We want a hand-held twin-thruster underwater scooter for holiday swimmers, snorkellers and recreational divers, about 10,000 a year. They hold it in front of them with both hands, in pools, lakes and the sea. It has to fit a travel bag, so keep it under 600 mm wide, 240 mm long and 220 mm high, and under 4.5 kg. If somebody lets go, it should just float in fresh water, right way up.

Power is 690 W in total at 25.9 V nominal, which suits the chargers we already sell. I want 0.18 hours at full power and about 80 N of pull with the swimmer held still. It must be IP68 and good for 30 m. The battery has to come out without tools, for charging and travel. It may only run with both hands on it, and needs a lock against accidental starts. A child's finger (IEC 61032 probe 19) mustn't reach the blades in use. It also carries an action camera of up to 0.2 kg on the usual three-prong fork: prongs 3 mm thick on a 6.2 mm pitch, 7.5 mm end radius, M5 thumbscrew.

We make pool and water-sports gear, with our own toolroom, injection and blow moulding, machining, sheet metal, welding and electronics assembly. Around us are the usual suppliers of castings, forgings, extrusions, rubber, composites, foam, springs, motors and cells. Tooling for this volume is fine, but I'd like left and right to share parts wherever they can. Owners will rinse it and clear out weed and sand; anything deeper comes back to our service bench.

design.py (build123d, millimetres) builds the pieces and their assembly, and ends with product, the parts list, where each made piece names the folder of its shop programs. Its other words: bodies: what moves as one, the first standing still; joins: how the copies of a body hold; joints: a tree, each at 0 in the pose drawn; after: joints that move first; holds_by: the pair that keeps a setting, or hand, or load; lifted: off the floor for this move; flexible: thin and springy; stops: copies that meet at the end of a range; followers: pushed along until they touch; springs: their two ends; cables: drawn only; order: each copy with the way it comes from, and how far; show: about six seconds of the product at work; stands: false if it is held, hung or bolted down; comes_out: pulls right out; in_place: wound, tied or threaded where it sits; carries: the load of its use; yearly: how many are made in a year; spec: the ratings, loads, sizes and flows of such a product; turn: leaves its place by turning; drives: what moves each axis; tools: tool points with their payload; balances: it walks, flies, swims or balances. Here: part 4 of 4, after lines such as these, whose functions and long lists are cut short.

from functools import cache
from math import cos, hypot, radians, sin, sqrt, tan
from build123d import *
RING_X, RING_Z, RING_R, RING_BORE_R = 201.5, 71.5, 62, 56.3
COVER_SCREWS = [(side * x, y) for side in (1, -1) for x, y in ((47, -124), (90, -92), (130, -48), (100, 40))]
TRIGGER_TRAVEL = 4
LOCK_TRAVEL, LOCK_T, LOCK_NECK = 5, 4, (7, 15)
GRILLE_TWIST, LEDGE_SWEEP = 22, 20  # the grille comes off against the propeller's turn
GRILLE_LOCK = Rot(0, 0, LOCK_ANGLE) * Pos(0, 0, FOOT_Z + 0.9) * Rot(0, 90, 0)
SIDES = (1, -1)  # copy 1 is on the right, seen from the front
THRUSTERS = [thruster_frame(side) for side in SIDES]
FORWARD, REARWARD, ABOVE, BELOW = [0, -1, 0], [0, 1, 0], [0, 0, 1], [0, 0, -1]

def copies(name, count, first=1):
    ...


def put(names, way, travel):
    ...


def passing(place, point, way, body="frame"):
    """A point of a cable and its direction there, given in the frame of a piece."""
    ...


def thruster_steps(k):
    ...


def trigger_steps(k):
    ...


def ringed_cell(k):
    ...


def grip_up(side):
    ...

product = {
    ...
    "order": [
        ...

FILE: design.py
        {"put": ["@lights"], "path": [[0, -6, 0], [0, 0, 75]]},
        {"put": ["Right cleat-1", "Left cleat-1"], "path": [[0, 0, 16], [0, 70, 0]]},
        *thruster_steps(1), *thruster_steps(2),
        {"group": "bay plate", "steps": [{"put": ["Bay plate-1"]}, put(copies("Contact pin", 2), ABOVE, 28), put(copies("Ferrule", 2), FORWARD, 20), put(copies("Terminal screw", 2), ABOVE, 8), {"put": ["Pin resin-1"], "in_place": "poured"}]},
        *trigger_steps(1), *trigger_steps(2),
        {"group": "lower frame", "steps": [
            {"put": ["Lower frame-1"]}, put("@bay plate", ABOVE, 8), put(copies("Plate screw", 4), BELOW, 62), put(copies("Hall switch", 2), ABOVE, 12), put("Detent spring-1", ABOVE, 12), put("Detent ball-1", ABOVE, 6),
            put("Switch lock-1", grip_up(1), 8), put("@right trigger", grip_up(1), 18), put("@left trigger", grip_up(-1), 18), put("Wake magnet-1", ABOVE, 12), put("Column float-1", ABOVE, 26)]},
        put("@lower frame", BELOW, 110), put(copies("Deck screw", 4), BELOW, 65), put(copies("Grip screw", 2), BELOW, 62), put(copies("Cleat screw", 4), BELOW, 15),
        {"group": "populated board", "steps": [{"put": ["Controller board-1"]}, put([*copies("Power socket", 3), *copies("Signal socket", 3)], ABOVE, 5)]},
        {"group": "controller", "steps": [{"put": ["Controller tray-1"]}, put("Thermal pad-1", ABOVE, 15), put("@populated board", ABOVE, 15), put(copies("Board screw", 4), ABOVE, 18), {"put": ["Controller resin-1"], "in_place": "poured"}]},
        put("@controller", ABOVE, 55), put(copies("Tray screw", 4), ABOVE, 60), put([*copies("Power plug", 3), *copies("Signal plug", 3)], ABOVE, 40),
        put("Wing float-1", ABOVE, 50), put("Wing cover-1", ABOVE, 70), put(copies("Cover screw", len(COVER_SCREWS)), BELOW, 22),
        *(put(f"Duct float-{k}", FORWARD, 70) for k in (1, 2)),
        *({"put": [f"Grille-{k}"], "turn": {"at": [side * RING_X, 0, RING_Z], "axis": FORWARD, "angle": -GRILLE_TWIST}, "from": FORWARD, "travel": 10} for k, side in enumerate(SIDES, 1)),
        *(put(f"Grille screw-{k}", passing(place * GRILLE_LOCK, (0, 0, 0), ABOVE)[2], 14) for k, place in enumerate(THRUSTERS, 1)),
        {"group": "lid", "steps": [{"put": copies("Contact socket", 2)}, put("Battery lid-1", ABOVE, 22), put(copies("Contact band", 2), ABOVE, 12), put(copies("Bus bar", 2), BELOW, 5), put("Contact seal-1", ABOVE, 12), put("Contact seal-2", ABOVE, 8)]},
        *(ringed_cell(k) for k in range(1, 15)),
        {"group": "cells", "steps": [
            {"put": ["Cell holder-1"]}, *(put(f"@cell {k}", ABOVE, 10) for k in range(1, 15)), put("Cell holder-2", ABOVE, 10), put("Thermistor-1", REARWARD, 6), put("Protection board-1", REARWARD, 6),
            put(["Bent link-1", "Square link-1", "Square link-2", "End link-2"], ABOVE, 14), put(["Straight link-1", "Straight link-2", "Bent link-2", "End link-1"], BELOW, 14), put("@lid", ABOVE, 16)]},
        {"group": "pack", "steps": [
            {"put": ["Battery case-1"]}, put("Vent mat-1", ABOVE, 72), {"put": ["Flue strip-1"], "path": [[0, -5, 0], [0, 0, 70]]}, put("@cells", ABOVE, 75), {"put": ["Pack resin-1"], "in_place": "poured"}, put("Relief valve-1", ABOVE, 6)]},
        put("@pack", BELOW, 85),
        {"group": "collar", "steps": [{"put": ["Bay collar-1"]}, put(copies("Latch washer", 2), BELOW, 5), put(copies("Latch lever", 2), BELOW, 12), put(copies("Latch cam", 2), ABOVE, 14), put(copies("Latch screw", 2), ABOVE, 18)]},
        put("@collar", BELOW, 36), put(copies("Collar screw", 4), BELOW, 16),
    ],
    "show": [
        {"move": {"right trigger": TRIGGER_TRAVEL, "left trigger": TRIGGER_TRAVEL}, "seconds": 0.5},
        {"light": True, "seconds": 0.3},
        {"move": {"right propeller": 1440, "left propeller": 1440}, "seconds": 2.8, "steady": True},
        {"move": {"right trigger": 0, "left trigger": 0}, "seconds": 0.4},
        {"move": {"lock": LOCK_TRAVEL, "right latch": 90, "left latch": 90}, "seconds": 0.7},
        {"move": {"battery": 50}, "seconds": 0.8},
        {"move": {"battery": 0}, "seconds": 0.8},
        {"move": {"lock": 0, "right latch": 0, "left latch": 0}, "seconds": 0.6},
    ],
    "carries": [{"on": ["Main frame-1"], "newtons": 90, "way": REARWARD}],
    "spec": {"size": [527, 213, 198], "grams": 4080, "volts": 25.9, "watts": 690, "ip": 68, "run_hours": 0.18},
}
